We build small machine tools and sell them through dealers to joinery, sign and model shops. These customers ask for a bench-top three-axis CNC router with its electrics built in.

1. **Work.** Wood, plastics and light aluminium, in pieces up to 550 x 800 x 100 mm and 40 kg. The cutter must cover 450 x 600 mm, move 110 mm up and down, and reach the bed.
2. **Cutting.** 100 N sideways at the cutter, with 2 kg of tool and dust shoe on the spindle. Parts true to 0.2 mm over 300 mm.
3. **Speed.** 50 mm/s across the bed, 30 mm/s up and down.
4. **Spindle.** 2.2 kW and 18,000 rpm, without a water supply.
5. **Connections.** 230 V single phase from a 32 A outlet, 3.3 kW at most. G-code comes from the customer's computer by USB.
6. **Clamping.** Customers' own clamps, with M6 nuts to DIN 508 for 8 mm slots, must fit.
7. **Place.** A bench space 1,250 mm wide, 1,350 mm deep and 1,050 mm high, with everything shut. 175 kg at most. Benches are seldom flat, and the air is dusty.
8. **Safety.** Electrical equipment to EN 60204-1. The cutter stands within 10 s of a stop. The head must not sink when the mains fail.
9. **Service.** Dealers exchange electrical units with hand tools, without lifting the machine off its bench. Moving parts are greased in place.
10. **Cost and volume.** 120 a year, in lots of ten, at a works cost of 5,500 euros.
11. **Our shop.** We are a milling shop with some sheet and welding work. Our mills take pieces up to 1,000 mm long, and there is no money for moulds or casting patterns. Two fitters build the machines with a surface plate and a hoist.

**Design reasoning**

**What the brief asks of the structure**

The hard case is 100 N at the cutter with the head in the middle of its span. The stop and power-failure cases decide the vertical drive. I estimate 10 kg for the slide with spindle, 11.4 kg for the carriage and 25.5 kg for the gantry. With the 2 kg payload, Y moves 48.9 kg.

**1. The gantry moves and the bed stands still**

A bed 800 mm long that travels 600 mm sweeps 1,400 mm, and only 1,350 mm is allowed. A fixed bed also spares the drives the 40 kg of stock. The gantry runs on two side beams, 890 mm long, which our mills can take.

**2. A light cabinet, and a bed frame that ignores its twist**

A 10 mm steel table top of 1,080 x 1,200 mm would weigh 102 kg and break the mass limit. A 1.2 mm skin weighs 12 kg, so the machine stands on 30 mm box-section bearers under it.

A welded cabinet is never flat, and at 1,170 mm it is too long for our mills. So side beams and four cross members are dowelled into a frame of their own. It stands 1.5 mm clear of the table on twelve bolts, each with a shim picked to its gap.

Six extruded strips form the bed. Their slots have 8.2 mm mouths and 5 mm lips. With 400 N over four strips, the longest span of 297 mm sees 100 x 297 / 4 = 7.4 N m, about 3 MPa, where 6063-T6 yields at about 170.

**3. Plates in place of castings**

There is no money for patterns, so gantry and head are 6061 plates, dowelled and screwed. The gantry beam is 160 x 25 mm and 700 mm long. Under 100 N front to rear at mid-span:

- Bending: 100 x 700³ / (48 x 69,000 x 208,000) = 0.05 mm.
- Twist, with the cutter 230 mm below the beam's middle: another 0.05 mm at the tip.

A box beam would be stiffer, but needs more plates and joints. The plate takes about half of the 0.2 mm. I chose it for cost, and whether the other half is enough stays open.

The spindle hangs 190 mm ahead of the beam, so X gets size 20 profile rails. Y and Z use size 15. The Y rails are screwed from behind and have no holes on top to fill with dust. Every rail is pushed against a ledge milled with its seat.

**4. One screw drive, used four times**

Y has a screw on each side. A single one in the middle would have to pass the cross members and would lift the bed. Each Y motor homes on its own switch, which squares the gantry.

All four screws are rolled, 16 mm in diameter, and share bearings, couplings, nut housings and bearing caps. Ground screws, servos and encoders would go against the cost aim. Open-loop steppers are safe only with force in hand:

| Axis | Needed, before friction and the inertia of screws and motors | Available when running |
|---|---|---|
| Y | 100 N cut + 24 N to reach speed in 0.1 s | 2 x 700 N |
| X | 100 N + 12 N | 700 N |
| Z | 118 N weight + 100 N pull from the cutter + 4 N | 1,000 N |

For X and each Y screw I count half of the 1.24 N m holding torque: 2π x 0.62 x 0.9 / 0.005 = 700 N. The 5 mm lead gives 50 mm/s at 600 rpm.

A matched pair of 7001 bearings takes the thrust at the motor end, and a 6000 floats at the other. At stall a Y screw pushes with 1,400 N, 33 mm from the far edge of the beam's end. The two M6 screws 10 mm from that edge then share 1,400 x 33 / 10 = 4.6 kN.

**5. A head that stays up when the power goes**

With a 5 mm lead, the 118 N of slide and payload would turn the screw with 0.085 N m. Seals and bearings resist with an estimated 0.04 N m. A 2 mm lead cuts the turning moment to 0.03 N m and still gives 30 mm/s at 900 rpm. Drag that fades as seals run in can't be trusted above someone's hands, so the Z motor has a spring-applied brake on its rear end. It adds cost, 0.4 kg and two cores in the motor's cable. It holds 1 N m, about 30 times the turning moment. Its coil is fed from the Z driver's own 36 V terminals, so it closes whenever that motor loses its supply, after a stop as well as in a mains failure.

**6. Dust, switches and ends of travel**

Hall switches have no moving parts to clog. Each sees a magnet in the nut housing, on Y and X through the aluminium beam. The two boards of each screw are in series and conduct while clear, so a broken lead stops the axis. Rubber buffers stand behind the switches.

Open vents, and a gap 20 mm high under the drawer's tray, would let wood dust and aluminium chips on to the 230 V units. So each of the three vents, one at the rear and two on the right, has a filter mat stuck on outside, where the customer can change it. The floor has no vent, because a mat there couldn't be changed without lifting the machine. The drawer's front plate laps 8 mm over the edge of its opening, and a soft pile strip behind it closes the gap without pushing the drawer open.

**7. Electrics that come out to the dealer**

Behind a door, the units would sit deep in a space 299 mm high. I put them on one plate in a drawer on the left, which leaves the front to the operator. It travels 443 mm, until the whole plate is clear of the table. Three slides laid flat carry its 19.9 kg; they are rated at 30 kg a pair.

A folding arm carries power and signals in separate hoops. One drag chain runs along Y and a second along X.

Either stop button opens a two-channel safety relay. The axes stop and hold, the inverter brakes the spindle in 5 s, and the contactor drops after 6 s.

The spindle is a bought air-cooled unit of 2.2 kW at 18,000 rpm, with an ER20 collet.

**Making**

- *Beams, uprights, end blocks, head plates, housings:* milled from 6061 and anodised. Both rail seats of a beam are cut in one set-up.
- *Cabinet frame:* S235 box section, sawn, drilled and welded.
- *Panels, tray, drawer front, device plate, chain brackets:* laser cut, folded where needed, powder coated.
- *Bed strips and switch brackets:* sawn from extruded aluminium.
- *Bought:* rails, screws, bearings, motors, spindle, chains, slides, filter mats, drawer seal and electrical units.

**Assembly and service**

1. Weld and coat the cabinet. On trestles, fit slides, left panel, drawer, cable arm, floor and feet, then stand it down.
2. Build the bed frame on the surface plate, lower it on to its shims, and add bed plate and strips.
3. Build the gantry with its head on the bench. A shim at the right upright takes up the span. Hoist it down in front of the Y blocks and push it back over them.
4. Screw each ball nut's flange fast only after its housing, so that the nut finds the line of its screw: X and Z on the bench, Y after the hoist. For Z, 36 V on the brake's two cores frees the screw.
5. Fit chains, cables and the other three panels. Test earth, stops and switches, then home and run in.

The Y nuts are greased through the uprights, the X nut through the carriage with the slide at the top, and the Z nut through the bottom plate.

**Check against the brief**

1. *Work:* met. The strips span 598 x 900 mm, and 114 mm is clear under the carriage. Travel between switches is about 503 x 699 x 126 mm, and the 60 mm cutter reaches the bed. About 230 mm at the rear of the bed lies beyond the cutter.
2. *Cutting:* the drives have the force. Accuracy is to be tested: beam flex takes 0.10 mm and the C7 screws up to 0.05 mm in 300, and guides, joints and the rest of the frame are not counted. The 6 mm cutter, 25 mm out of its collet, adds at least 100 x 25³ / (3 x 210,000 x 64) = 0.04 mm. That leaves 0.01 mm, so the uncounted parts must be worked out before release, and the beam made thicker if they take more.
3. *Speed:* met, 50 and 30 mm/s.
4. *Spindle:* met, 2.2 kW at 18,000 rpm, air cooled.
5. *Connections:* 230 V, 32 A inlet and USB socket are met; G-code depends on the controller's software and is to be tested. The 3.3 kW is to be tested: after 2.2 kW at the cutter and up to 375 W for axes and control, 725 W is left for the losses of spindle, inverter and supplies, whose efficiencies we still need from the makers.
6. *Clamping:* met. The 8.2 mm mouth takes the nut's 8 mm neck, and the 14.5 x 10 mm room its 13 x 6 mm foot.
7. *Place:* met, about 1,111 x 1,225 x 931 mm over handles, buttons and cables, with about 145 mm left behind the inlet for the mains plug. *Mass:* met, about 156 kg as drawn, and dealers should plan for that. *Uneven benches:* four levelling feet and the separate bed frame; to be tested. *Dust:* to be tested; the guide blocks have seals. Wood dust and aluminium chips must be kept off the 230 V units, so every vent has a filter mat and the gap round the drawer a seal; how warm the cabinet then runs has to be tested.
8. *Safety:* EN 60204-1 and the stopping time are to be tested. So is the head's hold when the mains fail: the brake closes only once the 36 V supply has run down, and until then 0.03 against 0.04 N m of drag is a thin margin. If the head sinks, the coil needs a relay that drops out with the mains. Two colours already fail the standard and must change: the reset button may not be green, and the red stop buttons need yellow behind them, not grey.
9. *Service:* met for most units. The 36 V supply and the stop box are screwed from below, so the device plate must be lifted first. Greasing in place is to be tested: the X nut's hole faces the spindle's nose, about 100 mm in front of it, and needs a gun with a hose.
10. *Cost:* not costed. Plate parts, steppers, rolled screws and the shared drive serve it. Whether 5,500 euros and 120 a year can be held is open until parts and hours are added up for lots of ten.
11. *Shop:* met. The longest piece that goes on a mill is 900 mm, and nothing needs a mould or pattern. The bed strips need an extrusion die, though, unless a stock profile fits; one must be found, or the die's price agreed with you.

Other weak spots: the steppers can't report a lost step, up to 410 mm of the X chain hangs free (the makers must confirm that span, and the 38 mm bend for the 7 mm spindle cable), and the cabinet's tubes sag under load, which the separate bed frame has to bridge. Its side beams are deep enough for that: all 480 N of the gantry on one beam, held only at the outer cross members, bends it by 480 x 784³ / (48 x 69,000 x 4,240,000) = 0.02 mm. But whether the cross members keep the bed flat as the gantry moves is to be tested, and first calculated with the sag of the tubes; if they bend too far, they must be thicker than 25 mm.

design.py (build123d, millimetres) builds the pieces and their assembly, and ends with product, the parts list, where each made piece names the folder of its shop programs. Its other words: bodies: what moves as one, the first standing still; joins: how the copies of a body hold; joints: a tree, each at 0 in the pose drawn; stops: copies that meet at the end of a range; loops: pins that close a linkage; couples: gears, screws, belts and cables; cables: drawn only; order: each copy with the way it comes from, and how far; show: about six seconds of the product at work; carries: the load of its use; yearly: how many are made in a year; spec: the ratings, loads, sizes and flows of such a product; drives: what moves each axis; tools: tool points with their payload; unit: two parts of one bought reducer or screw. Part 1 of 4:

FILE: design.py
"""Three-axis moving-gantry CNC router on a cabinet with an electrics drawer."""

import math

from build123d import *


# ---------------------------------------------------------------- Screws, pins and holes (ISO)
PITCH = {3: 0.5, 4: 0.7, 5: 0.8, 6: 1, 8: 1.25, 10: 1.5, 12: 1.5}
CORE = {3: 2.5, 4: 3.3, 5: 4.2, 6: 5, 8: 6.8, 10: 8.5, 12: 10.5}
CLEAR = {3: 3.4, 4: 4.5, 5: 5.5, 6: 6.6, 8: 9}
COUNTERBORE = {4: 8, 5: 10, 6: 11, 8: 15}
CAP_HEAD = {3: (5.5, 2.5), 4: (7, 3), 5: (8.5, 4), 6: (10, 5), 8: (13, 6)}  # across, key
BUTTON_HEAD = {3: (5.7, 1.65, 2), 4: (7.6, 2.2, 2.5)}  # across, high, key
SUNK_HEAD = 9  # M4
DRILL_POINT = 140
LEAD_IN = 0.5
DOWEL_D, DOWEL_L, DOWEL_DEPTH = 6, 16, 9
DOWEL_PRESS, DOWEL_SLIP, DOWEL_PILOT = 5.98, 6.05, 5.8  # pressed into one piece, a slip fit in the other
TAPPING_D, TAPPING_L, TAPPING_PILOT = 4.2, 9.5, 3.3
CLINCH_HOLE = 5.4  # self-clinching nuts M4
STANDOFF_HOLE, STANDOFF_L = {3: 4.2, 4: 7.1}, {3: 8, 4: 10}
RIVET_HOLE, RIVET_FLANGE, RIVET_L = 9, (13, 1), 14  # blind rivet nuts M6
WASHER_T = {4: 0.5, 6: 0.7}  # toothed and captive: they cut through the coat, and earth what they hold

# ---------------------------------------------------------------- Cabinet
TABLE_W, TABLE_D, TABLE_T, TABLE_R = 1080, 1200, 1.2, 12  # the top is a skin; the machine stands on the bearers under it
TABLE_Z = 330  # top face above the bench
TUBE, TUBE_WALL, TUBE_R = 30, 1.5, 3  # box section of the frame
FRAME_W, FRAME_D, FRAME_Z = 1050, 1170, 30
LEG_L = TABLE_Z - TABLE_T - FRAME_Z
BEARER_X, BEARER_Z = 290, TABLE_Z - TABLE_T - TUBE  # the outer two of three, and their underside
SIDE_TUBE_L, END_TUBE_L = FRAME_D - 2 * TUBE, FRAME_W - 2 * TUBE
FOOT_PLATE_T, FOOT_THREAD = 10, 10
PANEL_T, FRONT_PANEL_T = 1, 2  # the front takes the blow on the stop button
PANEL_H, PANEL_R, PANEL_Z = LEG_L - 2, 3, FRAME_Z + LEG_L / 2
PANEL_SCREW_X = (-400, 0, 400)
PANEL_SCREWS = [(x, s * (LEG_L - TUBE) / 2) for x in PANEL_SCREW_X for s in (-1, 1)]
FLOOR_SCREWS = [p for k in PANEL_SCREW_X for s in (-1, 1) for p in ((k, s * (FRAME_D - TUBE) / 2), (s * (FRAME_W - TUBE) / 2, k))]
PANEL_HOLE = 5.5
VENT_L, VENT_W, VENT_PITCH, VENT_COUNT, VENT_Y = 80, 5, 15, 24, 50
VENTS = {"Rear panel": [(FRAME_W / 8, VENT_Y)], "Right panel": [(0, VENT_Y), (0, -VENT_Y)]}  # none in the floor, where a mat couldn't be changed
VENT_MAT = (370, 96, 5)
BUTTON_HOLE, FRONT_STOP_AT, RESET_AT = 22.5, (-400, 70), (-330, 70)  # 22 mm control units on the front panel
MAIN_SWITCH_AT, MAIN_SWITCH = (300, 70), (46, 56)  # on the right panel; width and depth of its body
INLET_AT, INLET_HOLE, INLET_SCREW = (-130, 20), (33, 33), 23  # 32 A inlet on the rear panel
USB_AT, USB_HOLE, USB_SCREW = (-280, 20), (14, 13), 14.5  # USB B panel socket
EARTH_AT, EARTH_STUDS = (-200, 20), [(x, 525) for x in (170, 200, 60)]  # on the rear panel, and under the table
GROMMET_HOLE, GLAND_HOLE = {5: 10, 15: 22}, 16.5  # by bore
CLIP_W, CLIP_WALL, CLIP_TAB = 10, 1, 5  # P-clips
CLIP_Y = {"front": -400, "middle": 0, "power": 170, "signal": 245, "rear": 440}  # their screws in the bearers

# ---------------------------------------------------------------- Drawer (x as pulled out)
TRAY_X, TRAY_Y, TRAY_Z = -762, -20, 79  # outer face of the front, middle, underside
TRAY_L, TRAY_D, TRAY_H, TRAY_T, TRAY_R, TRAY_LIP = 1056, 450, 191, 4, 5, 30
DRAWER_FRONT_T, DRAWER_LAP, DRAWER_FRONT_SCREWS = 2, 8, [-150, 150]  # plate on the tray that laps over the edge of the opening
SEAL_W, SEAL_T = 5, 3  # pile strip behind it, as pressed when the drawer is shut
DRAWER_IN = -FRAME_W / 2 - PANEL_T - SEAL_T - TRAY_X
DRAWER_OUT = 210  # it pulls on until the whole device plate is clear of the table
DRAWER_GAP = 3
HANDLE_Y, HANDLE_Z, HANDLE_PITCH, HANDLE_REACH, HANDLE_BAR = 440, 151, 76, 28, 9
RUNNER_Y = (-240, 0, 240)  # ball slides under the tray
SLIDE_X, SLIDE_L, SLIDE_W, SLIDE_H, SLIDE_T = -520, 700, 53, 19, 2  # heavy duty, because they lie flat
SLIDE_RACE, SLIDE_RACE_Z, RUNNER_FOOT, RUNNER_FLANGE = 5, 12, 6, 4.5
RUNNER_W = SLIDE_W - 2 * SLIDE_T - SLIDE_RACE
SLIDE_SCREW_X = (40, 250, 660)  # from the front end of the fixed member
TRAY_SCREW_X = (85, 145, 205)  # from the front of the tray
DECK_X, DECK_Y, DECK_W, DECK_L, DECK_T = -510, 5, 360, 564, 2  # device plate: middle and size
DECK_Z = TRAY_Z + STANDOFF_L[4] + DECK_T
DECK_SCREWS = [(x, y) for x in (-570, -345) for y in (-240, 222)] + [(-675, 30), (-345, -25)]
DECK_STUD = (-374, 57)  # earth
CONTROL_AT, CONTROL_SIZE, BOARD_T, BOARD_R = (-635, 240), (100, 80), 1.6, 2
CONTROL_HOLES = [(x, y) for x in (-45, 45) for y in (-35, 35)]
CONTROL_Z = DECK_Z - DECK_T + STANDOFF_L[3]
CONTROL_SOCKETS = {"Y left": (-27, -34), "Y right": (-9, -34), "X": (9, -34), "Z": (27, -34), "Y left home": (-27, 34), "Y right home": (-13, 34),
                   "X home": (1, 34), "Z home": (15, 34), "stop": (28, 34), "supply": (-44, 15), "inverter": (-44, -13), "usb": (50, 0)}
DRIVER_AT, DRIVER_PITCH, DRIVER_SIZE, DRIVER_SCREW = (-676, 122), 39, (28, 88, 62), 50
DRIVER_PLUG_Y = 36
DRIVERS = [(DRIVER_AT[0] + k * DRIVER_PITCH, DRIVER_AT[1]) for k in range(4)]
DIN_H, DIN_SCREW, BREAKER_RAIL_L, SWITCHGEAR_RAIL_L = 7.5, 28, 72, 130  # top-hat rail, EN 60715 35 x 7.5
BREAKER_AT, BREAKER_SIZE = (-608, 29), (80, 36, 68)
SWITCHGEAR_AT = (-430, 100)  # second rail
SWITCHGEAR = {"Earth terminal": -46, "Contactor": -15, "Control fuse": 8, "Control supply": 21.5, "Safety relay": 42.5}  # places along it
SWITCHGEAR_SIZE = {"Earth terminal": (56, 24, 40), "Contactor": (84, 36, 62), "Control fuse": (56, 8, 48), "Control supply": (90, 17.5, 55), "Safety relay": (98, 22.5, 100)}
SUPPLY_AT, SUPPLY_SIZE = (-606, -48), (200, 78, 60)
SUPPLY_SCREWS = [(x, y) for x in (-60, 75) for y in (-25, 25)]
INVERTER_AT, INVERTER_SIZE = (-582, -132), (128, 68, 137)
INVERTER_SCREWS = [(x, y) for x in (-70, 70) for y in (-26, 26)]
STOP_BOX_AT, STOP_BOX, STOP_BOX_H = (-646, -232), 60, 62
STOP_BOX_SCREWS = [(-18, -18), (18, 18)]
FILTER_AT, FILTER_SIZE, FILTER_SCREW = (-430, -35), (50, 70, 36), 31

# Folding cable arm between a post on the device plate and one under the middle bearer; its upper hoops carry power, its lower ones signals
ARM_AT, ARM_L, ARM_H, ARM_PIN, ARM_SLEEVE, ARM_GAP, ARM_SCREW = (-350, -80), 310, 70, 16, 22, 0.6, 22
ARM_Z = (DECK_Z + BEARER_Z) / 2
ARM_ANGLE = math.degrees(math.acos(-ARM_AT[0] / 2 / ARM_L))  # of each link to the drawer's travel
HOOP_BORE, HOOP_D, HOOP_W, HOOP_Z = 27, 31, 10, 16
LINK_HOOPS, POST_HOOP, POST_HOOP_ANGLE = (90, 190), 38, 45

# ---------------------------------------------------------------- Bed
# Side beams and cross members are dowelled into a frame of their own. It stands clear of the table, on twelve shims that take up the cabinet's twist.
STRIP_SCREW_Y = (-392, 95, 392)
CROSS_W, CROSS_T, CROSS_Y = 40, 25, sorted({s * y for y in STRIP_SCREW_Y for s in (-1, 1)})  # under the screw rows, and a fourth in the long span
CROSS_END_Y, CROSS_BOLT_X = 11, (-BEARER_X, 0, BEARER_X)
LEVEL_SHIM_T = 0.5  # picked at each bolt
CROSS_Z = TABLE_Z + RIVET_FLANGE[1] + LEVEL_SHIM_T
BED_PLATE_T, BED_L, BED_Y = 1.5, 900, -8
STRIP_W, STRIP_H, STRIP_PITCH, STRIP_COUNT, STRIP_WALL = 68, 18, 106, 6, 3
STRIP_X = [(k - (STRIP_COUNT - 1) / 2) * STRIP_PITCH for k in range(STRIP_COUNT)]
SLOT_X, SLOT_MOUTH, SLOT_W, SLOT_LIP = 17, 8.2, 14.5, 5  # 8 mm T-slots for DIN 508 M6 nuts, whose neck is 4 high
STRIP_Z = CROSS_Z + CROSS_T + BED_PLATE_T

# ---------------------------------------------------------------- Screw drive, the same on every axis; z runs from the thrust bearings to the motor
SCREW_D, LEAD = 16, {"Y": 5, "X": 5, "Z": 2}  # rolled ball screws; the fine lead of Z cuts the moment that its brake has to hold
COUPLING_D, COUPLING_L, COUPLING_HUB, COUPLING_SCREW = 25, 30, 10, 5  # each shaft ends with its hub, and leaves the spider free
JOURNAL_D, TIP_D, THREAD_END = 12, 10, 27  # machined ends
TIP_END = THREAD_END + COUPLING_HUB
THRUST_D, FLOAT_D, BEARING_W = 28, 26, 8  # a matched pair of 7001 back to back at the motor end, a 6000 at the far end
PROUD = 0.3  # the pair stands out of its seat, so that the cap clamps the outer rings
THRUST_DEPTH = 2 * BEARING_W - PROUD
FLOAT_SETBACK, FLOAT_DEPTH = 2, 18
SHOULDER_D, SHOULDER_T, CHAMBER_D = 23, 3, 32
SPACER_D, SPACER_L, SPACER_BORE = 17, 3, 12.1
LOCKNUT_D, LOCKNUT_L = 21, 7.6  # GUK M12 x 1, self-locking; it draws the inner rings together, which gives the preload ground into the pair
CAP_W, CAP_T, CAP_R = 40, 5, 3
CAP_SCREWS = [(u, v) for u in (-14, 14) for v in (-14, 14)]
SEAT_T = 25  # thrust bearings to the foot of the motor mount
MOTOR_W, MOTOR_PILOT, MOTOR_FLANGE, MOTOR_SHAFT, MOTOR_SHAFT_L, PILOT_DEPTH = 57, 38.1, 5, 8, 21, 2.5  # NEMA 23
MOTOR_FACE = THREAD_END + COUPLING_L - COUPLING_HUB + MOTOR_SHAFT_L
MOUNT_W, MOUNT_BORE, MOUNT_WINDOW_R, SPIGOT_L, SPIGOT_PLAY = 60, 28, 5, 3, 0.05
Y_MOUNT = dict(length=MOTOR_FACE - SEAT_T, grip=35, window=(18, 28), window_z=17)
X_MOUNT = dict(length=31, grip=25, window=(14, 22), window_z=15)  # the X coupling reaches into the upright
MOUNT_SCREWS = [(u, v) for u in (-24, 24) for v in (-10, 10)]
MOTOR_SCREWS = [(u * 47.14 / 2, v * 47.14 / 2) for u in (-1, 1) for v in (-1, 1)]
MOTOR_L, Z_MOTOR_L = 56, 76
BRAKE_D, BRAKE_L, BRAKE_SHAFT = 52, 40, 30  # on the rear of the Z motor; round, so that the motor's screws pass it
NUT_D, NUT_FLANGE_D, NUT_FLANGE_T, NUT_FLATS, NUT_CIRCLE = 28, 48, 10, 40, 38  # ball nut to DIN 69051 form B
NUT_SCREWS = [(NUT_CIRCLE / 2 * math.cos(math.radians(a)), NUT_CIRCLE / 2 * math.sin(math.radians(a))) for a in (-45, 0, 45, 135, 180, 225)]
GREASE_HOLE = 16  # way for the gun to the nipple in the flat of an X or Y nut
ELBOW_R, ELBOW_ANGLE, ELBOW_HOLE = 30, 22.5, 15  # the Z nut's nipple, which is reached through the bottom plate
HOUSING_W, HOUSING_L, HOUSING_BACK, HOUSING_SEAT = 52, 40, 20, 21
HOUSING_SCREWS = [(u, z) for u in (-20, 20) for z in (-12, 12)]
HOUSING_BORE = NUT_D + 0.4  # the nut finds the line of its screw: its flange is screwed fast last, when the housing is bolted down
FLANGE_MIDDLE = (HOUSING_L + NUT_FLANGE_T) / 2
CHANNEL_W = HOUSING_W + 2
MAGNET_D, MAGNET_T, MAGNET_SEAT = 25, 4, 25.1  # NdFeB N35, magnetised along its axis, with a marked pole
BUFFER_D, BUFFER_H = 15, 8
EDGE_R = 1  # upright edges of the milled plates

# Profile rails and blocks by size: HGR15 with HGH15CA, HGR20 with HGH20CA
RAIL_PITCH = 60
RAIL_H, RAIL_SCREW, RAIL_SCREW_SEAT = {15: 15, 20: 17.5}, {15: 4, 20: 5}, {15: 9.7, 20: 9}
BLOCK_H, BLOCK_W, BLOCK_L, BLOCK_BODY = {15: 28, 20: 30}, {15: 34, 20: 44}, {15: 61.4, 20: 77.5}, {15: 39.4, 20: 50.5}
BLOCK_SCREWS = {15: [(a, b) for a in (-13, 13) for b in (-13, 13)], 20: [(a, b) for a in (-18, 18) for b in (-16, 16)]}
BLOCK_THREAD, BLOCK_NIPPLE, NIPPLE_DROP = {15: 5.5, 20: 6.5}, {15: (5, 6), 20: (7, 12)}, 5.5
LEDGE_H, LEDGE_W = 2, 8  # each rail is pushed against a ledge that is milled with its seat

# Switch boards: a unipolar Hall switch at the long edge sees the magnet in the nut housing, at least 1.5 mm before the buffer is met
SENSOR_SIZE, SENSOR_HOLE, SENSOR_CHIP, SENSOR_LIFT = (50, 20), 10, 7, 5
SENSOR_PLUG = SENSOR_LIFT + BOARD_T + 2.5  # height of the leads, which leave flat from a socket at each end
ANGLE_LEG, ANGLE_T, ANGLE_BOARD, ANGLE_SCREW = 25, 3, 14, (15, 17)

# ---------------------------------------------------------------- Y axis
BEAM_L, BEAM_H, BEAM_T, BEAM_X = 890, 138, 20, 345  # side beams; BEAM_X is the inner face
BEAM_TOP = TABLE_Z + 140
Y_SCREW_X, Y_SCREW_Z = 378, TABLE_Z + 80  # under the upper rail
TROUGH_DEPTH = BEAM_X + BEAM_T - (Y_SCREW_X - HOUSING_BACK - 1)  # room for the nut in the beam's outer face
Y_RAIL_L, Y_RAIL_HOLES, Y_RAIL_U = 880, 15, 45
Y_LEDGE = Y_RAIL_U - 15 / 2
END_PLATE_H, END_PLATE_V, FRONT_PLATE_V, FRONT_PLATE_T = 120, (BEAM_X - Y_SCREW_X, 39), (-56, 39), 20
BEAM_END_V = BEAM_X + BEAM_T / 2 - Y_SCREW_X
BEAM_END_SCREWS, BEAM_END_DOWELS = [(s * 50, BEAM_END_V) for s in (-1, 1)], [(s * 36, BEAM_END_V) for s in (-1, 1)]
Y_BUFFERS = [(s * 40, 27) for s in (-1, 1)]
POST_W, POST_T, POST_V, POST_SCREW = 20, 16, 28, 22
COVER_V, COVER_T = (-44, 38), 20
COVER_SCREWS = [(u * POST_SCREW, v * POST_V) for u in (-1, 1) for v in (-1, 1)]
Y_NUT = 365
Y_SENSOR_Y, Y_SENSOR_Z = 375, TABLE_Z + 58
SENSOR_LEAD_X, SENSOR_LEAD_Y = BEAM_X - ANGLE_BOARD, (432, 325, -432)  # grommets in the bed plate and the table
SENSOR_LEADS = [(s * SENSOR_LEAD_X, y) for s in (-1, 1) for y in SENSOR_LEAD_Y]

# ---------------------------------------------------------------- Gantry
UPRIGHT_X, UPRIGHT_T = BEAM_X + BEAM_T + BLOCK_H[15], 25
UPRIGHT_FRONT, UPRIGHT_HEEL, UPRIGHT_REAR = 292, 435, 456
UPRIGHT_BOTTOM, UPRIGHT_KNEE, GANTRY_TOP = TABLE_Z + 15, (TABLE_Z + 150, TABLE_Z + 190), TABLE_Z + 356  # heights
UPRIGHT_CHANNEL = Y_SCREW_X + HOUSING_SEAT - UPRIGHT_X
Y_BLOCK_Y = (339, 401)
GANTRY_L, GANTRY_H, GANTRY_T, GANTRY_Y = 700, 160, 25, 418  # GANTRY_Y is the front face
X_SCREW_Y, X_SCREW_Z = GANTRY_Y - HOUSING_BACK - 1, TABLE_Z + 265
X_RAIL_L, X_RAIL_HOLES, X_RAIL_U = 690, 12, 50
X_LEDGE = X_RAIL_U - 20 / 2
END_BLOCK_T, END_BLOCK_FRONT, END_BLOCK_GRIP = UPRIGHT_X - GANTRY_L / 2, 357, 34
END_BLOCK_U = (X_SCREW_Z - GANTRY_TOP, X_SCREW_Z - GANTRY_TOP + GANTRY_H)  # u points down, v to the front
END_BLOCK_V = (X_SCREW_Y - GANTRY_Y - GANTRY_T, X_SCREW_Y - END_BLOCK_FRONT)
GANTRY_END_V = END_BLOCK_V[0] + GANTRY_T / 2
GANTRY_END_SCREWS, GANTRY_END_DOWELS = [(u, GANTRY_END_V) for u in (-68, -32, 0, 32)], [(u, GANTRY_END_V) for u in (-50, 50)]
UPRIGHT_SCREWS, UPRIGHT_DOWELS = [(u, v) for u in (-71, 49) for v in (-11, 25)], [(u, 7) for u in (-71, 49)]
SHIM_T = 0.5  # at the right upright; picked at assembly, so that the gantry spans the Y blocks without strain
X_BUFFER = (-40, 22)
NIPPLE_POCKET = (16, 10)  # in the end blocks, so that the carriage meets its buffer first
NIPPLE_POCKETS = [(s * X_RAIL_U, X_SCREW_Y - GANTRY_Y + BLOCK_H[20] - NIPPLE_DROP) for s in (-1, 1)]
X_SCREW_EXTRA = END_BLOCK_T + UPRIGHT_T + X_MOUNT["length"] - MOTOR_FACE
UPRIGHT_LEAD_Y, X_CLIPS = 448, (-170, 0, 170)  # way of the X switch cable
SENSOR_POCKET, SENSOR_POCKET_R, SENSOR_POCKET_DEPTH = (84, 32), 7, 13  # in the rear of the gantry beam

# ---------------------------------------------------------------- Carriage and Z axis
HEAD_X, HEAD_W = 260, 160
X_SENSOR_X = HEAD_X + 17
CARRIAGE_REAR, CARRIAGE_T = GANTRY_Y - BLOCK_H[20], 25
CARRIAGE_BOTTOM, CARRIAGE_H = TABLE_Z + 175, 295  # heights
CARRIAGE_TOP, CARRIAGE_FRONT = CARRIAGE_BOTTOM + CARRIAGE_H, CARRIAGE_REAR - CARRIAGE_T
CARRIAGE_CHANNEL = CARRIAGE_REAR - (X_SCREW_Y - HOUSING_SEAT)
CARRIAGE_LEAD, CARRIAGE_CLIP = (-15, TABLE_Z + 412), (35, TABLE_Z + 315)
X_BLOCK_X = 39.5
CHEEK_X, CHEEK_W, CHEEK_D, CHEEK_SCREW_Z = 64, 20, 49, (-75, -40, 40, 75)
CHEEK_DOWEL_Z, Z_LEDGE = (-108, 112), 15 / 2  # unequal, so that a cheek fits one way only
Z_RAIL_L, Z_RAIL_HOLES = 291, 5
Z_SCREW_Y, Z_NUT = 324, TABLE_Z + 361
LID_T, LID_FRONT, LID_REAR = 15, 287, 430  # top and bottom plates of the carriage
TOP_SCREWS, TOP_DOWELS = [(x, 381) for x in (-72, -39, 39, 72)], [(x, 373) for x in (-55, 55)]
BOTTOM_SCREWS, BOTTOM_DOWELS = [(x, CARRIAGE_REAR - CARRIAGE_T / 2) for x in (-39, 39)], [(x, CARRIAGE_REAR - CARRIAGE_T / 2) for x in (-72, 72)]
CHEEK_END_SCREWS = [(x, CARRIAGE_FRONT - CHEEK_D / 2) for x in (-CHEEK_X, CHEEK_X)]
Z_SEAT_W, Z_SEAT_V, Z_SEAT_H, Z_SEAT_SCREW, Z_BUFFER_V = 88, (-24, 36), MOTOR_FACE - LID_T, 36, 28.5
JUNCTION_W, JUNCTION_D, JUNCTION_H, JUNCTION_Y = 158, 29, 23, 415.5
JUNCTION_ROOM, JUNCTION_R, JUNCTION_NOTCH, JUNCTION_SCREW, GLAND_X = (92, 21, 15), 6, (10, 10), 57, 28.5
SPLICE_X, SPLICE_SIZE, SPLICE_FOOT = 8, (20, 18, 11), 4  # terminal strip for the Z switch cable
SLIDE_REAR, SLIDE_PLATE_W, SLIDE_PLATE_T = CARRIAGE_FRONT - CHEEK_D - BLOCK_H[15], 164, 18
SLIDE_BOTTOM, SLIDE_TOP = TABLE_Z + 276, TABLE_Z + 487
Z_BLOCK_Z = (TABLE_Z + 346.5, TABLE_Z + 430.5)
PACKER_L, PACKER_T = 90, Z_SCREW_Y - HOUSING_SEAT - SLIDE_REAR  # carries the Z nut and meets both buffers

# Spindle, 2.2 kW square type, from its grille downward
SPINDLE_W, SPINDLE_D, SPINDLE_COWL, SPINDLE_BODY, SPINDLE_L = 90, 80, 36.5, 174.5, 288.5
SPINDLE_FLANGE_W, SPINDLE_FLANGE_T = 120, 10
SPINDLE_Y = SLIDE_REAR - SLIDE_PLATE_T - SPINDLE_D / 2
SPINDLE_SCREWS = [(x, -SPINDLE_COWL - SPINDLE_BODY + 37.5 + 60 * k) for x in (-53, 53) for k in range(3)]
COWL_SCREWS, COWL_PANEL_X, COWL_PANEL = [(x, y) for x in (-20, 20) for y in (-34, 34)], 35, (52, 11)
TERMINAL_BOX, TERMINAL_TOP = (52, 28, 64), -47
CUTTER_D, CUTTER_L, CUTTER_TIP = 6, 60, -324

# Travel from the parked pose, buffer to buffer; the switches end it 13 to 19 mm short of the buffers on Y, 8 to 13 on X and 3 to 7 on Z.
# At the lower Z switch the cutter's tip is 13 mm under the top of the bed, so that a short cutter reaches it too.
Y_RANGE = (-BEAM_L / 2 + BUFFER_H - UPRIGHT_FRONT, BEAM_L / 2 - BUFFER_H - UPRIGHT_HEEL)
X_RANGE = (-(GANTRY_L - HEAD_W) / 2 + BUFFER_H - HEAD_X, (GANTRY_L - HEAD_W) / 2 - BUFFER_H - HEAD_X)
Z_RANGE = (CARRIAGE_BOTTOM + BUFFER_H - (Z_NUT - PACKER_L / 2), CARRIAGE_TOP - Z_SEAT_H - BUFFER_H - (Z_NUT + PACKER_L / 2))

# ---------------------------------------------------------------- Drag chains: outer width and height, wall, link pitch, heading of each link
# In use the bend rolls half as far as the axis: at the far ends the Y chain's nose is at y = -465, and 410 mm of the X chain hang free.
END_LINK, END_LINK_SCREW = 30, 7
Y_CHAIN = dict(w=38, h=20, wall=3.5, pitch=30, headings=[0] * 10 + [30, 60, 90, 120, 150] + [173] * 14)
X_CHAIN = dict(w=26, h=15, wall=3, pitch=20, headings=[0] * 36 + [30, 60, 90, 120, 150] + [180] * 6)
Y_CHAIN_AT, X_CHAIN_AT = (-439, 283), (-345, 424)  # fixed ends
CHAIN_FLOOR = 2.5
BRACKET_W, BRACKET_T, BRACKET_R, BRACKET_H, BRACKET_SCREW = 30, 3, 3, 24, (8, 17)
CHAIN_GROMMET, MOTOR_GLANDS = (-439, 378), [(-468, 535), (450, 530)]

UP, DOWN, LEFT, RIGHT, FRONT, REAR = (Vector(v) for v in ((0, 0, 1), (0, 0, -1), (-1, 0, 0), (1, 0, 0), (0, -1, 0), (0, 1, 0)))
CUT = Mode.SUBTRACT


def row(count, pitch):
    """Evenly spaced places about a middle."""
    return [(k - (count - 1) / 2) * pitch for k in range(count)]


def at_z(points, z):
    return [(x, y, z) for x, y in points]


def shifted(points, by):
    return [(x + by[0], y + by[1]) for x, y in points]


def clip_loop(bore):
    """The middle of a P-clip's loop: beside its screw, and above the face that it stands on."""
    return bore / 2 + CLIP_WALL + CLIP_TAB, bore / 2 + CLIP_WALL


def chain_joints(chain):
    """The pins of a drag chain in its own plane: along its lower run, and above the face that it lies on."""
    joints = [(0, chain["h"] / 2), (END_LINK, chain["h"] / 2)]
    for length, heading in [(chain["pitch"], a) for a in chain["headings"]] + [(END_LINK, 180)]:
        joints.append((joints[-1][0] + length * math.cos(math.radians(heading)), joints[-1][1] + length * math.sin(math.radians(heading))))
    return joints


def chain_end(chain):
    """The middle of the top face of a chain's moving end link."""
    along, high = chain_joints(chain)[-1]
    return along + END_LINK / 2, high + chain["h"] / 2


Y_BRACKET_AT = (Y_CHAIN_AT[1] - chain_end(Y_CHAIN)[0], TABLE_Z + chain_end(Y_CHAIN)[1])
X_BRACKET_AT = (X_CHAIN_AT[0] + chain_end(X_CHAIN)[0], GANTRY_TOP + chain_end(X_CHAIN)[1])
Y_BRACKET_REACH, X_BRACKET_REACH = -Y_CHAIN_AT[0] - UPRIGHT_X - UPRIGHT_T, X_CHAIN_AT[1] - CARRIAGE_REAR
Y_CHAIN_SCREWS = [(Y_CHAIN_AT[0], Y_CHAIN_AT[1] - END_LINK / 2 + s * END_LINK_SCREW) for s in (-1, 1)]
X_CHAIN_SCREWS = [(X_CHAIN_AT[0] + END_LINK / 2 + s * END_LINK_SCREW, X_CHAIN_AT[1]) for s in (-1, 1)]
CROSS_BOLTS = [(x, y) for y in CROSS_Y for x in CROSS_BOLT_X]
STRIP_SCREWS = [(x, y) for y in STRIP_SCREW_Y for x in STRIP_X]
ARM_SCREW_Y = [ARM_AT[1] + s * ARM_SCREW for s in (-1, 1)]
Z_SENSOR_Z = [Z_NUT + end + s * 17 - SENSOR_CHIP for s, end in zip((-1, 1), Z_RANGE)]


# ================================================================ Features that many pieces share

def mouths(points, out=UP):
    return Locations(*[Plane(origin=p, z_dir=out) for p in points])


def rod(d, z0, z1, mode=Mode.ADD):
    with Locations((0, 0, (z0 + z1) / 2)):
        Cylinder(d / 2, abs(z1 - z0), mode=mode)


def block(x, y, z, mode=Mode.ADD):
    """A box between pairs of coordinates."""
    with Locations((sum(x) / 2, sum(y) / 2, sum(z) / 2)):
        Box(abs(x[1] - x[0]), abs(y[1] - y[0]), abs(z[1] - z[0]), mode=mode)


def span(size):
    return -size / 2, size / 2


def turned(profile):
    """A half section of (radius, z) points, to revolve about Z."""
    return Face(Wire.make_polygon([(r, 0, z) for r, z in profile]))


def plate_outline(x, y, radius=EDGE_R):
    with BuildSketch() as outline:
        with Locations((sum(x) / 2, sum(y) / 2)):
            RectangleRounded(x[1] - x[0], y[1] - y[0], radius)
    return outline.sketch


def hexagon(across, z):
    with BuildSketch(Plane.XY.offset(z)) as outline:
        RegularPolygon(across / 2, 6, major_radius=False)
    return outline.sketch


def folded(points, thickness, radius, plane):
    """The section of bent sheet along the middle line through points."""
    with BuildSketch(plane) as section:
        with BuildLine():
            FilletPolyline(*points, radius=radius + thickness / 2)
        trace(line_width=thickness)
    return section.sketch


def point_depth(d):
    return d / 2 / math.tan(math.radians(DRILL_POINT / 2))


def plain_holes(points, d, depth=None, out=UP):
    with mouths(points, out):
        Hole(d / 2, depth)


def counterbored_holes(points, size, depth, out=UP):
    with mouths(points, out):
        CounterBoreHole(CLEAR[size] / 2, COUNTERBORE[size] / 2, depth)


def blind_holes(points, profile, out):
    with BuildPart(mode=Mode.PRIVATE) as cutter:
        revolve(turned(profile), Axis.Z)
    return [Plane(origin=p, z_dir=out) * cutter.part for p in points]


def tapped_holes(points, size, depth=None, out=UP):
    """Through, or blind with the tap drill three pitches deeper."""
    if depth is None:
        return plain_holes(points, size, out=out)
    core, drilled = CORE[size] / 2, depth + 3 * PITCH[size]
    add(blind_holes(points, [(0, 0), (size / 2, 0), (size / 2, -depth), (core, -depth), (core, -drilled), (0, -drilled - point_depth(CORE[size]))], out), mode=CUT)


def dowel_holes(points, out=UP, d=DOWEL_PRESS):
    """Reamed H7, with a lead-in."""
    r, pilot, drilled = d / 2, DOWEL_PILOT / 2, DOWEL_DEPTH + 0.6
    add(blind_holes(points, [(0, 0), (r + LEAD_IN, 0), (r, -LEAD_IN), (r, -DOWEL_DEPTH), (pilot, -DOWEL_DEPTH), (pilot, -drilled), (0, -drilled - point_depth(2 * pilot))], out), mode=CUT)


def seat(point, d, depth, out=UP):
    """A bore H7 with a lead-in."""
    add(blind_holes([point], [(0, 0), (d / 2 + LEAD_IN, 0), (d / 2, -LEAD_IN), (d / 2, -depth), (0, -depth)], out), mode=CUT)


def spigot(d, z, way):
    r = (d - SPIGOT_PLAY) / 2
    revolve(turned([(0, z), (r, z), (r, z + way * (SPIGOT_L - LEAD_IN)), (r - LEAD_IN, z + way * SPIGOT_L), (0, z + way * SPIGOT_L)]), Axis.Z)


def thrust_seat(thickness):
    """Seat of the bearing pair in the face z = 0, its shoulder, the locknut's chamber and the cap's threads."""
    plain_holes([(0, 0, 0)], SHOULDER_D)
    seat((0, 0, 0), THRUST_D, THRUST_DEPTH, DOWN)
    seat((0, 0, thickness), CHAMBER_D, thickness - THRUST_DEPTH - SHOULDER_T)
    tapped_holes(at_z(CAP_SCREWS, 0), 4, 9, DOWN)


# ================================================================ Cabinet

def box_section():
    with BuildSketch(Plane.YZ) as section:
        RectangleRounded(TUBE, TUBE, TUBE_R)
        RectangleRounded(TUBE - 2 * TUBE_WALL, TUBE - 2 * TUBE_WALL, TUBE_R - TUBE_WALL, mode=CUT)
    return section.sketch


def frame_tube(length, screws=(), floor_screws=()):
    with BuildPart() as tube:
        extrude(box_section(), length / 2, both=True)
        if screws:
            plain_holes([(x, 0, TUBE / 2) for x in screws], TAPPING_PILOT, 2 * TUBE_WALL)
        if floor_screws:
            plain_holes([(x, TUBE / 2, 0) for x in floor_screws], TAPPING_PILOT, 2 * TUBE_WALL, REAR)
    return tube.part


def make_leg():
    return frame_tube(LEG_L)


def make_side_tube():
    return frame_tube(SIDE_TUBE_L, PANEL_SCREW_X, PANEL_SCREW_X)


def make_end_tube():
    return frame_tube(END_TUBE_L, PANEL_SCREW_X, PANEL_SCREW_X)


def make_bearer_tube():
    """z points down."""
    with BuildPart() as tube:
        add(frame_tube(SIDE_TUBE_L, [*CLIP_Y.values(), *ARM_SCREW_Y]))
        plain_holes([(y, 0, -TUBE / 2) for y in CROSS_Y], RIVET_HOLE, 2 * TUBE_WALL, DOWN)
    return tube.part


def make_runner_tube():
    return frame_tube(END_TUBE_L, [SLIDE_X + x for x in SLIDE_SCREW_X])


def make_foot_plate():
    with BuildPart() as plate:
        extrude(plate_outline(span(TUBE), span(TUBE), TUBE_R), FOOT_PLATE_T)
        tapped_holes([(0, 0, FOOT_PLATE_T)], FOOT_THREAD)
    return plate.part


def make_table_top():
    with BuildPart() as top:
        extrude(plate_outline(span(TABLE_W), span(TABLE_D), TABLE_R), TABLE_T)
        plain_holes(at_z(CROSS_BOLTS, 0), RIVET_HOLE + 0.5)
        plain_holes(at_z(Y_CHAIN_SCREWS, 0), CLEAR[4])
        plain_holes([(*CHAIN_GROMMET, 0)], GROMMET_HOLE[15])
        plain_holes(at_z(MOTOR_GLANDS, 0), GLAND_HOLE)
        plain_holes(at_z(EARTH_STUDS, 0), 4)
        plain_holes(at_z(SENSOR_LEADS, 0), GROMMET_HOLE[5])
    return top.part


def panel_outline(width):
    with BuildSketch() as outline:
        RectangleRounded(width, PANEL_H, PANEL_R)
        with Locations(*PANEL_SCREWS):
            Circle(PANEL_HOLE / 2, mode=CUT)
    return outline.sketch


def vent_slots(panel):
    with BuildSketch() as slots:
        with Locations(*VENTS[panel]), GridLocations(VENT_PITCH, 0, VENT_COUNT, 1):
            SlotOverall(VENT_L, VENT_W, rotation=90)
    return slots.sketch


def make_front_panel():
    with BuildPart() as panel:
        extrude(panel_outline(FRAME_W), FRONT_PANEL_T)
        plain_holes(at_z([FRONT_STOP_AT, RESET_AT], 0), BUTTON_HOLE)
    return panel.part


def make_rear_panel():
    with BuildPart() as panel:
        extrude(panel_outline(FRAME_W), PANEL_T)
        extrude(vent_slots("Rear panel"), PANEL_T, mode=CUT)
        for (x, y), hole, screw in ((INLET_AT, INLET_HOLE, INLET_SCREW), (USB_AT, USB_HOLE, USB_SCREW)):
            extrude(Pos(x, y) * plate_outline(span(hole[0]), span(hole[1])), PANEL_T, mode=CUT)
            plain_holes([(x - screw, y, 0), (x + screw, y, 0)], CLEAR[3])
        plain_holes([(*EARTH_AT, 0)], 4)
    return panel.part


def make_right_panel():
    with BuildPart() as panel:
        extrude(panel_outline(FRAME_D), PANEL_T)
        extrude(vent_slots("Right panel"), PANEL_T, mode=CUT)
        plain_holes([(*MAIN_SWITCH_AT, 0)], BUTTON_HOLE)
    return panel.part


def make_floor_panel():
    with BuildPart() as panel:
        with BuildSketch():
            Rectangle(FRAME_W, FRAME_D)
            with GridLocations(FRAME_W, FRAME_D, 2, 2):  # corners cleared for the foot plates
                RectangleRounded(2 * TUBE + 4, 2 * TUBE + 4, PANEL_R, mode=CUT)
        extrude(amount=PANEL_T)
        plain_holes(at_z(FLOOR_SCREWS, 0), PANEL_HOLE)
    return panel.part


def make_left_panel():
    with BuildPart() as panel:
        extrude(panel_outline(FRAME_D), PANEL_T)
        along = (-TRAY_Y - TRAY_L / 2 - DRAWER_GAP, -TRAY_Y + TRAY_L / 2 + DRAWER_GAP)
        high = (TRAY_Z - SLIDE_H - 1 - PANEL_Z, TRAY_Z + TRAY_H + DRAWER_GAP - PANEL_Z)
        extrude(plate_outline(along, high, 2), PANEL_T, mode=CUT)  # the drawer's opening
    return panel.part


# ================================================================ Drawer

TRAY_SCREWS = [(x, y) for x in TRAY_SCREW_X for y in RUNNER_Y]
TRAY_STANDOFFS = shifted(DECK_SCREWS, (-TRAY_X, -TRAY_Y))
HANDLE_SCREWS = [s * HANDLE_Y + k * HANDLE_PITCH / 2 for s in (-1, 1) for k in (-1, 1)]
DEVICE_SCREWS = ([(x, y + s * DRIVER_SCREW) for x, y in DRIVERS for s in (-1, 1)] + shifted(INVERTER_SCREWS, INVERTER_AT)
                 + [(FILTER_AT[0] + s * FILTER_SCREW, FILTER_AT[1]) for s in (-1, 1)])
DECK_NUTS = DEVICE_SCREWS + [(x, y + s * DIN_SCREW) for x, y in (BREAKER_AT, SWITCHGEAR_AT) for s in (-1, 1)] + [(ARM_AT[0], y) for y in ARM_SCREW_Y]
DECK_FROM_BELOW = shifted(SUPPLY_SCREWS, SUPPLY_AT) + shifted(STOP_BOX_SCREWS, STOP_BOX_AT)


def make_drawer_tray():
    t, corner = TRAY_T / 2, TRAY_T + TRAY_R
    with BuildPart() as tray:
        front_to_lip = [(t, TRAY_H), (t, t), (TRAY_D - t, t), (TRAY_D - t, TRAY_LIP)]
        extrude(folded(front_to_lip, TRAY_T, TRAY_R, Plane.XZ.offset(TRAY_L / 2)), TRAY_L - corner, dir=REAR)
        rear_wall = [(TRAY_L / 2 - 2 * corner, t), (TRAY_L / 2 - t, t), (TRAY_L / 2 - t, TRAY_H)]
        extrude(folded(rear_wall, TRAY_T, TRAY_R, Plane.YZ.offset(corner)), TRAY_D - 2 * corner, dir=RIGHT)
        plain_holes(at_z(TRAY_SCREWS, 0), CLINCH_HOLE)
        plain_holes(at_z(TRAY_STANDOFFS, 0), STANDOFF_HOLE[4])
        plain_holes([(0, y, HANDLE_Z) for y in HANDLE_SCREWS], CLEAR[4], 2 * TRAY_T, LEFT)
        tapped_holes([(0, y, HANDLE_Z) for y in DRAWER_FRONT_SCREWS], 4, out=LEFT)
    return tray.part


def lapped_opening(lap):
    """The outline of the drawer's opening with a lap round it; y is up from the tray's underside."""
    return plate_outline(span(TRAY_L + 2 * (DRAWER_GAP + lap)), (-SLIDE_H - 1 - lap, TRAY_H + DRAWER_GAP + lap))


def make_drawer_front():
    """z runs out from the tray's face."""
    with BuildPart() as front:
        extrude(lapped_opening(DRAWER_LAP), DRAWER_FRONT_T)
        plain_holes([(y, HANDLE_Z, 0) for y in HANDLE_SCREWS + DRAWER_FRONT_SCREWS], CLEAR[4])
    return front.part


def make_drawer_seal():
    """Four lengths of pile strip, drawn as one ring."""
    inner = (DRAWER_LAP - SEAL_W) / 2
    with BuildPart() as seal:
        extrude(lapped_opening(inner + SEAL_W), -SEAL_T)
        extrude(lapped_opening(inner), -SEAL_T, mode=CUT)
    return seal.part


def on_deck(points):
    return at_z(shifted(points, (-DECK_X, -DECK_Y)), DECK_T)


def make_device_plate():
    with BuildPart() as plate:
        extrude(plate_outline(span(DECK_W), span(DECK_L), 5), DECK_T)
        plain_holes(on_deck(DECK_SCREWS), CLEAR[4])
        plain_holes(on_deck(DECK_FROM_BELOW), CLEAR[4])
        plain_holes(on_deck(shifted(CONTROL_HOLES, CONTROL_AT)), STANDOFF_HOLE[3])
        plain_holes(on_deck(DECK_NUTS), CLINCH_HOLE)
        plain_holes(on_deck([DECK_STUD]), 4)
    return plate.part


def make_controller_board():
    with BuildPart() as board:
        extrude(plate_outline(span(CONTROL_SIZE[0]), span(CONTROL_SIZE[1]), BOARD_R), BOARD_T)
        plain_holes(at_z(CONTROL_HOLES, 0), 3.2)
    return board.part


def make_switch_board():
    with BuildPart() as board:
        extrude(plate_outline(span(SENSOR_SIZE[0]), span(SENSOR_SIZE[1]), BOARD_R), BOARD_T)
        plain_holes([(s * SENSOR_HOLE, 0, 0) for s in (-1, 1)], 3.2)
    return board.part


# ================================================================ Bed and Y axis

def make_cross_member():
    with BuildPart() as bar:
        extrude(plate_outline(span(2 * BEAM_X), span(CROSS_W)), CROSS_T)
        tapped_holes([(x, 0, CROSS_T) for x in STRIP_X], 6, 16)
        counterbored_holes([(x, 0, CROSS_T) for x in CROSS_BOLT_X], 6, 7)
        for end in (LEFT, RIGHT):
            tapped_holes([(end.X * BEAM_X, s * CROSS_END_Y, CROSS_T / 2) for s in (-1, 1)], 6, 14, end)
            dowel_holes([(end.X * BEAM_X, 0, CROSS_T / 2)], end)
    return bar.part


def make_bed_plate():
    with BuildPart() as plate:
        with BuildSketch():
            with Locations((0, BED_Y)):
                Rectangle(2 * BEAM_X - 2, BED_L)
            with Locations(*[(s * BEAM_X, BED_Y - BED_L / 2) for s in (-1, 1)]):  # corners cleared for the front plates
                Rectangle(2 * (BEAM_X - Y_SCREW_X - FRONT_PLATE_V[0] + 1), 2 * (BED_L / 2 - BED_Y - BEAM_L / 2 + 1), mode=CUT)
        extrude(amount=BED_PLATE_T)
        plain_holes(at_z(STRIP_SCREWS, 0), CLEAR[8])
        plain_holes(at_z(SENSOR_LEADS, 0), GROMMET_HOLE[5])
    return plate.part


def strip_section():
    """Extruded section with two T-slots and three voids."""
    with BuildSketch() as section:
        with Locations((0, STRIP_H / 2)):
            RectangleRounded(STRIP_W, STRIP_H, 1)
        room_h, void_h = STRIP_H - SLOT_LIP - STRIP_WALL, STRIP_H - 2 * STRIP_WALL
        with Locations(*[(s * SLOT_X, STRIP_WALL + room_h / 2) for s in (-1, 1)]):
            RectangleRounded(SLOT_W, room_h, 1, mode=CUT)
            with Locations((0, room_h / 2 + 1)):
                Rectangle(SLOT_MOUTH, room_h, mode=CUT)
        with Locations((0, STRIP_H / 2)):
            RectangleRounded(SLOT_W, void_h, 1, mode=CUT)
            with GridLocations(STRIP_W - 10, 0, 2, 1):
                RectangleRounded(5, void_h, 1, mode=CUT)
    return section.sketch


def make_bed_strip():
    with BuildPart() as strip:
        extrude(Plane.XZ * strip_section(), BED_L / 2, both=True)
        screws = [(0, y - BED_Y, STRIP_H) for y in STRIP_SCREW_Y]
        counterbored_holes(screws, 6, STRIP_H - STRIP_WALL)
    return strip.part


def make_side_beam():
    """x along the beam, y up from the screw's axis, z out from the inner face. It suits either side."""
    top, cross = BEAM_TOP - Y_SCREW_Z, CROSS_Z + CROSS_T / 2 - Y_SCREW_Z
    with BuildPart() as beam:
        extrude(plate_outline(span(BEAM_L), (top - BEAM_H, top)), BEAM_T)
        block(span(BEAM_L), span(2 * Y_LEDGE), (BEAM_T, BEAM_T + LEDGE_H))
        block(span(BEAM_L), span(CHANNEL_W), (BEAM_T - TROUGH_DEPTH, BEAM_T + LEDGE_H), CUT)
        plain_holes([(x, s * Y_RAIL_U, 0) for x in row(Y_RAIL_HOLES, RAIL_PITCH) for s in (-1, 1)], CLEAR[5])
        counterbored_holes([(y + k * CROSS_END_Y, cross, BEAM_T) for y in CROSS_Y for k in (-1, 1)], 6, 7)
        dowel_holes([(y, cross, 0) for y in CROSS_Y], DOWN, DOWEL_SLIP)
        tapped_holes([(s * Y_SENSOR_Y + k * ANGLE_SCREW[0], Y_SENSOR_Z + ANGLE_SCREW[1] - Y_SCREW_Z, 0) for s in (-1, 1) for k in (-1, 1)], 4, out=DOWN)
        for end in (LEFT, RIGHT):
            tapped_holes([(end.X * BEAM_L / 2, u, BEAM_T / 2) for u, _ in BEAM_END_SCREWS], 6, 14, end)
            dowel_holes([(end.X * BEAM_L / 2, u, BEAM_T / 2) for u, _ in BEAM_END_DOWELS], end)
    return beam.part


def make_rear_plate():
    with BuildPart() as plate:
        extrude(plate_outline(span(END_PLATE_H), END_PLATE_V), SEAT_T)
        thrust_seat(SEAT_T)
        counterbored_holes(at_z(BEAM_END_SCREWS, SEAT_T), 6, 7)
        dowel_holes(at_z(BEAM_END_DOWELS, 0), DOWN, DOWEL_SLIP)
        tapped_holes(at_z(Y_BUFFERS, 0), 4, 10, DOWN)
        tapped_holes(at_z(MOUNT_SCREWS, SEAT_T), 4, 12)
    return plate.part


def make_front_plate():
    with BuildPart() as plate:
        extrude(plate_outline(span(END_PLATE_H), FRONT_PLATE_V), FRONT_PLATE_T)
        seat((0, 0, FRONT_PLATE_T), FLOAT_D, FRONT_PLATE_T)
        counterbored_holes(at_z(BEAM_END_SCREWS, 0), 6, 7, DOWN)
        dowel_holes(at_z(BEAM_END_DOWELS, FRONT_PLATE_T), UP, DOWEL_SLIP)
        tapped_holes(at_z(Y_BUFFERS, FRONT_PLATE_T), 4, 10)
        tapped_holes(at_z(COVER_SCREWS, 0), 6, 13, DOWN)
    return plate.part


def make_cover_post():
    with BuildPart() as post:
        extrude(plate_outline(span(END_PLATE_H), span(POST_W)), POST_T)
        plain_holes([(s * POST_SCREW, 0, 0) for s in (-1, 1)], CLEAR[6])
    return post.part


def make_end_cover():
    with BuildPart() as cover:
        extrude(plate_outline(span(END_PLATE_H), COVER_V), COVER_T)
        counterbored_holes(at_z(COVER_SCREWS, 0), 6, 7, DOWN)
    return cover.part


def make_switch_bracket():
    with BuildPart() as bracket:
        with BuildSketch(Plane.YZ):
            Rectangle(ANGLE_LEG, ANGLE_T, align=Align.MIN)
            Rectangle(ANGLE_T, ANGLE_LEG, align=Align.MIN)
        extrude(amount=SENSOR_SIZE[0] / 2, both=True)
        tapped_holes([(s * SENSOR_HOLE, ANGLE_BOARD, ANGLE_T) for s in (-1, 1)], 3)
        plain_holes([(s * ANGLE_SCREW[0], ANGLE_T, ANGLE_SCREW[1]) for s in (-1, 1)], CLEAR[4], out=REAR)
    return bracket.part


# ================================================================ Made pieces of the screw drives

def make_bearing_cap():
    with BuildPart() as cap:
        extrude(plate_outline(span(CAP_W), span(CAP_W), CAP_R), CAP_T)
        plain_holes([(0, 0, 0)], SHOULDER_D)
        plain_holes(at_z(CAP_SCREWS, 0), CLEAR[4])
    return cap.part


def make_bearing_spacer():
    with BuildPart() as spacer:
        rod(SPACER_D, 0, SPACER_L)
        Hole(SPACER_BORE / 2)
    return spacer.part


def coupling_case(length, grip, window, window_z):
    with BuildPart() as mount:
        extrude(plate_outline(span(MOUNT_W), span(MOUNT_W)), length)
        spigot(CHAMBER_D, 0, -1)
        Hole(MOUNT_BORE / 2)
        seat((0, 0, length), MOTOR_PILOT, PILOT_DEPTH)
        counterbored_holes(at_z(MOUNT_SCREWS, length), 4, length - grip)
        tapped_holes(at_z(MOTOR_SCREWS, length), 5, 13)
        with BuildSketch(Plane.XZ):  # window for the coupling's set screws
            with Locations((0, window_z)):
                RectangleRounded(*window, MOUNT_WINDOW_R)
        extrude(amount=-MOUNT_W / 2, mode=CUT)
    return mount.part


def make_motor_mount():
    return coupling_case(**Y_MOUNT)


def make_x_motor_mount():
    return coupling_case(**X_MOUNT)


def make_nut_housing():
    with BuildPart() as housing:
        extrude(plate_outline(span(HOUSING_W), (-HOUSING_BACK, HOUSING_SEAT)), HOUSING_L / 2, both=True)
        seat((0, 0, HOUSING_L / 2), HOUSING_BORE, HOUSING_L)
        tapped_holes(at_z(NUT_SCREWS, HOUSING_L / 2), 5, 12)
        tapped_holes([(u, HOUSING_SEAT, z) for u, z in HOUSING_SCREWS], 5, 11, REAR)
        plain_holes([(0, -HOUSING_BACK, 0)], MAGNET_SEAT, MAGNET_T, FRONT)
    return housing.part


# ================================================================ Gantry

def on_upright(points):
    """Places on an X end block, seen on the upright: x to the rear, y up, from the Y nut."""
    return [(X_SCREW_Y - v - Y_NUT, X_SCREW_Z - u - Y_SCREW_Z) for u, v in points]

UPRIGHT_BLOCK_SCREWS = [(y - Y_NUT + a, s * Y_RAIL_U + b) for y in Y_BLOCK_Y for s in (-1, 1) for a, b in BLOCK_SCREWS[15]]
UPRIGHT_NUT_SCREWS = [(z, u) for u, z in HOUSING_SCREWS]
UPRIGHT_BRACKET_SCREWS = [(Y_BRACKET_AT[0] + s * BRACKET_SCREW[0] - Y_NUT, Y_BRACKET_AT[1] + BRACKET_SCREW[1] - Y_SCREW_Z) for s in (-1, 1)]


def upright():
    """The right upright; z runs out from its inner face."""
    corners = [(UPRIGHT_FRONT, UPRIGHT_BOTTOM), (UPRIGHT_HEEL, UPRIGHT_BOTTOM), (UPRIGHT_HEEL, UPRIGHT_KNEE[0]), (UPRIGHT_REAR, UPRIGHT_KNEE[1]),
               (UPRIGHT_REAR, GANTRY_TOP), (UPRIGHT_FRONT, GANTRY_TOP)]
    with BuildPart() as plate:
        with BuildSketch() as outline:
            Polygon(*shifted(corners, (-Y_NUT, -Y_SCREW_Z)), align=None)
            fillet(outline.vertices().filter_by_position(Axis.Y, UPRIGHT_KNEE[0] - Y_SCREW_Z - 1, UPRIGHT_KNEE[1] - Y_SCREW_Z + 1), 20)
            fillet(outline.vertices().group_by(Axis.Y)[0] + outline.vertices().group_by(Axis.Y)[-1], EDGE_R)
        extrude(amount=UPRIGHT_T)
        block((UPRIGHT_FRONT - Y_NUT, UPRIGHT_HEEL - Y_NUT), span(CHANNEL_W), (0, UPRIGHT_CHANNEL), CUT)
        counterbored_holes(at_z(UPRIGHT_BLOCK_SCREWS, UPRIGHT_T), 4, 9)
        counterbored_holes(at_z(UPRIGHT_NUT_SCREWS, UPRIGHT_T), 5, 7)
        plain_holes([(-FLANGE_MIDDLE, 0, 0)], GREASE_HOLE)
        counterbored_holes(at_z(on_upright(UPRIGHT_SCREWS), UPRIGHT_T), 8, 9)
        dowel_holes(at_z(on_upright(UPRIGHT_DOWELS), 0), DOWN, DOWEL_SLIP)
    return plate.part


def make_right_upright():
    return upright()


def make_left_upright():
    with BuildPart() as plate:
        add(mirror(upright(), Plane.XY, mode=Mode.PRIVATE))
        seat((*on_upright([(0, 0)])[0], -UPRIGHT_T), CHAMBER_D, UPRIGHT_T, DOWN)
        tapped_holes(at_z(on_upright([(v, u) for u, v in MOUNT_SCREWS]), -UPRIGHT_T), 4, 12, DOWN)
        tapped_holes(at_z(UPRIGHT_BRACKET_SCREWS, -UPRIGHT_T), 4, 10, DOWN)
        plain_holes([(UPRIGHT_LEAD_Y - Y_NUT, X_SCREW_Z - Y_SCREW_Z, 0)], CLEAR[8])  # way for the X switch cable
    return plate.part


def make_gantry_beam():
    """x along the beam, y up from the screw's axis, z out from the front face."""
    top = GANTRY_TOP - X_SCREW_Z
    with BuildPart() as beam:
        extrude(plate_outline(span(GANTRY_L), (top - GANTRY_H, top)), -GANTRY_T)
        for s in (-1, 1):
            block(span(GANTRY_L), (s * (X_LEDGE - LEDGE_W), s * X_LEDGE), (0, LEDGE_H))
        tapped_holes([(x, s * X_RAIL_U, 0) for x in row(X_RAIL_HOLES, RAIL_PITCH) for s in (-1, 1)], 5, 13)
        with BuildSketch(Plane.XY.offset(-GANTRY_T)):
            with GridLocations(2 * X_SENSOR_X, 0, 2, 1):
                RectangleRounded(*SENSOR_POCKET, SENSOR_POCKET_R)
        extrude(amount=SENSOR_POCKET_DEPTH, mode=CUT)
        tapped_holes([(s * X_SENSOR_X + k * SENSOR_HOLE, 0, 0) for s in (-1, 1) for k in (-1, 1)], 3)
        tapped_holes([(x, clip_loop(3)[0], -GANTRY_T) for x in X_CLIPS], 4, 8, DOWN)
        tapped_holes([(x, top, GANTRY_Y - y) for x, y in X_CHAIN_SCREWS], 4, 9, REAR)
        for end in (LEFT, RIGHT):
            tapped_holes([(end.X * GANTRY_L / 2, -u, -GANTRY_T / 2) for u, _ in GANTRY_END_SCREWS], 8, 18, end)
            dowel_holes([(end.X * GANTRY_L / 2, -u, -GANTRY_T / 2) for u, _ in GANTRY_END_DOWELS], end)
    return beam.part


def end_block(thickness):
    """The left block without its bearing seat; z runs out from its inner face."""
    with BuildPart() as piece:
        extrude(plate_outline(END_BLOCK_U, END_BLOCK_V), thickness)
        counterbored_holes(at_z(GANTRY_END_SCREWS, thickness), 8, thickness - END_BLOCK_GRIP)
        dowel_holes(at_z(GANTRY_END_DOWELS, 0), DOWN, DOWEL_SLIP)
        tapped_holes(at_z(UPRIGHT_SCREWS, thickness), 8, 16)
        dowel_holes(at_z(UPRIGHT_DOWELS, thickness))
        tapped_holes([(*X_BUFFER, 0)], 4, 10, DOWN)
        plain_holes(at_z(NIPPLE_POCKETS, 0), *NIPPLE_POCKET, DOWN)
    return piece.part


def make_left_end_block():
    with BuildPart() as piece:
        add(end_block(END_BLOCK_T))
        thrust_seat(END_BLOCK_T)
    return piece.part


def make_right_end_block():
    with BuildPart() as piece:
        add(mirror(end_block(END_BLOCK_T - SHIM_T), Plane.XY, mode=Mode.PRIVATE))
        seat((0, 0, 0), FLOAT_D, FLOAT_DEPTH)
    return piece.part


def make_gantry_shim():
    with BuildPart() as shim:
        extrude(plate_outline(END_BLOCK_U, END_BLOCK_V), SHIM_T)
        plain_holes(at_z(UPRIGHT_SCREWS, 0), CLEAR[8])
        plain_holes(at_z(UPRIGHT_DOWELS, 0), CLEAR[6])
    return shim.part


def chain_bracket(reach):
    t = BRACKET_T / 2
    with BuildPart() as bracket:
        extrude(folded([(t, BRACKET_H), (t, t), (reach + 12, t)], BRACKET_T, BRACKET_R, Plane.YZ), BRACKET_W / 2, both=True)
        plain_holes([(s * END_LINK_SCREW, reach, 0) for s in (-1, 1)], CLEAR[4])
        plain_holes([(s * BRACKET_SCREW[0], 0, BRACKET_SCREW[1]) for s in (-1, 1)], CLEAR[4], out=REAR)
    return bracket.part


def make_y_chain_bracket():
    return chain_bracket(Y_BRACKET_REACH)


def make_x_chain_bracket():
    return chain_bracket(X_BRACKET_REACH)


# ================================================================ Carriage and Z axis

CARRIAGE_MIDDLE = CARRIAGE_BOTTOM + CARRIAGE_H / 2
CARRIAGE_BLOCK_SCREWS = [(sx * X_BLOCK_X + a, sy * X_RAIL_U + b) for sx in (-1, 1) for sy in (-1, 1) for a, b in BLOCK_SCREWS[20]]
CARRIAGE_NUT_SCREWS = [(z, u) for u, z in HOUSING_SCREWS]
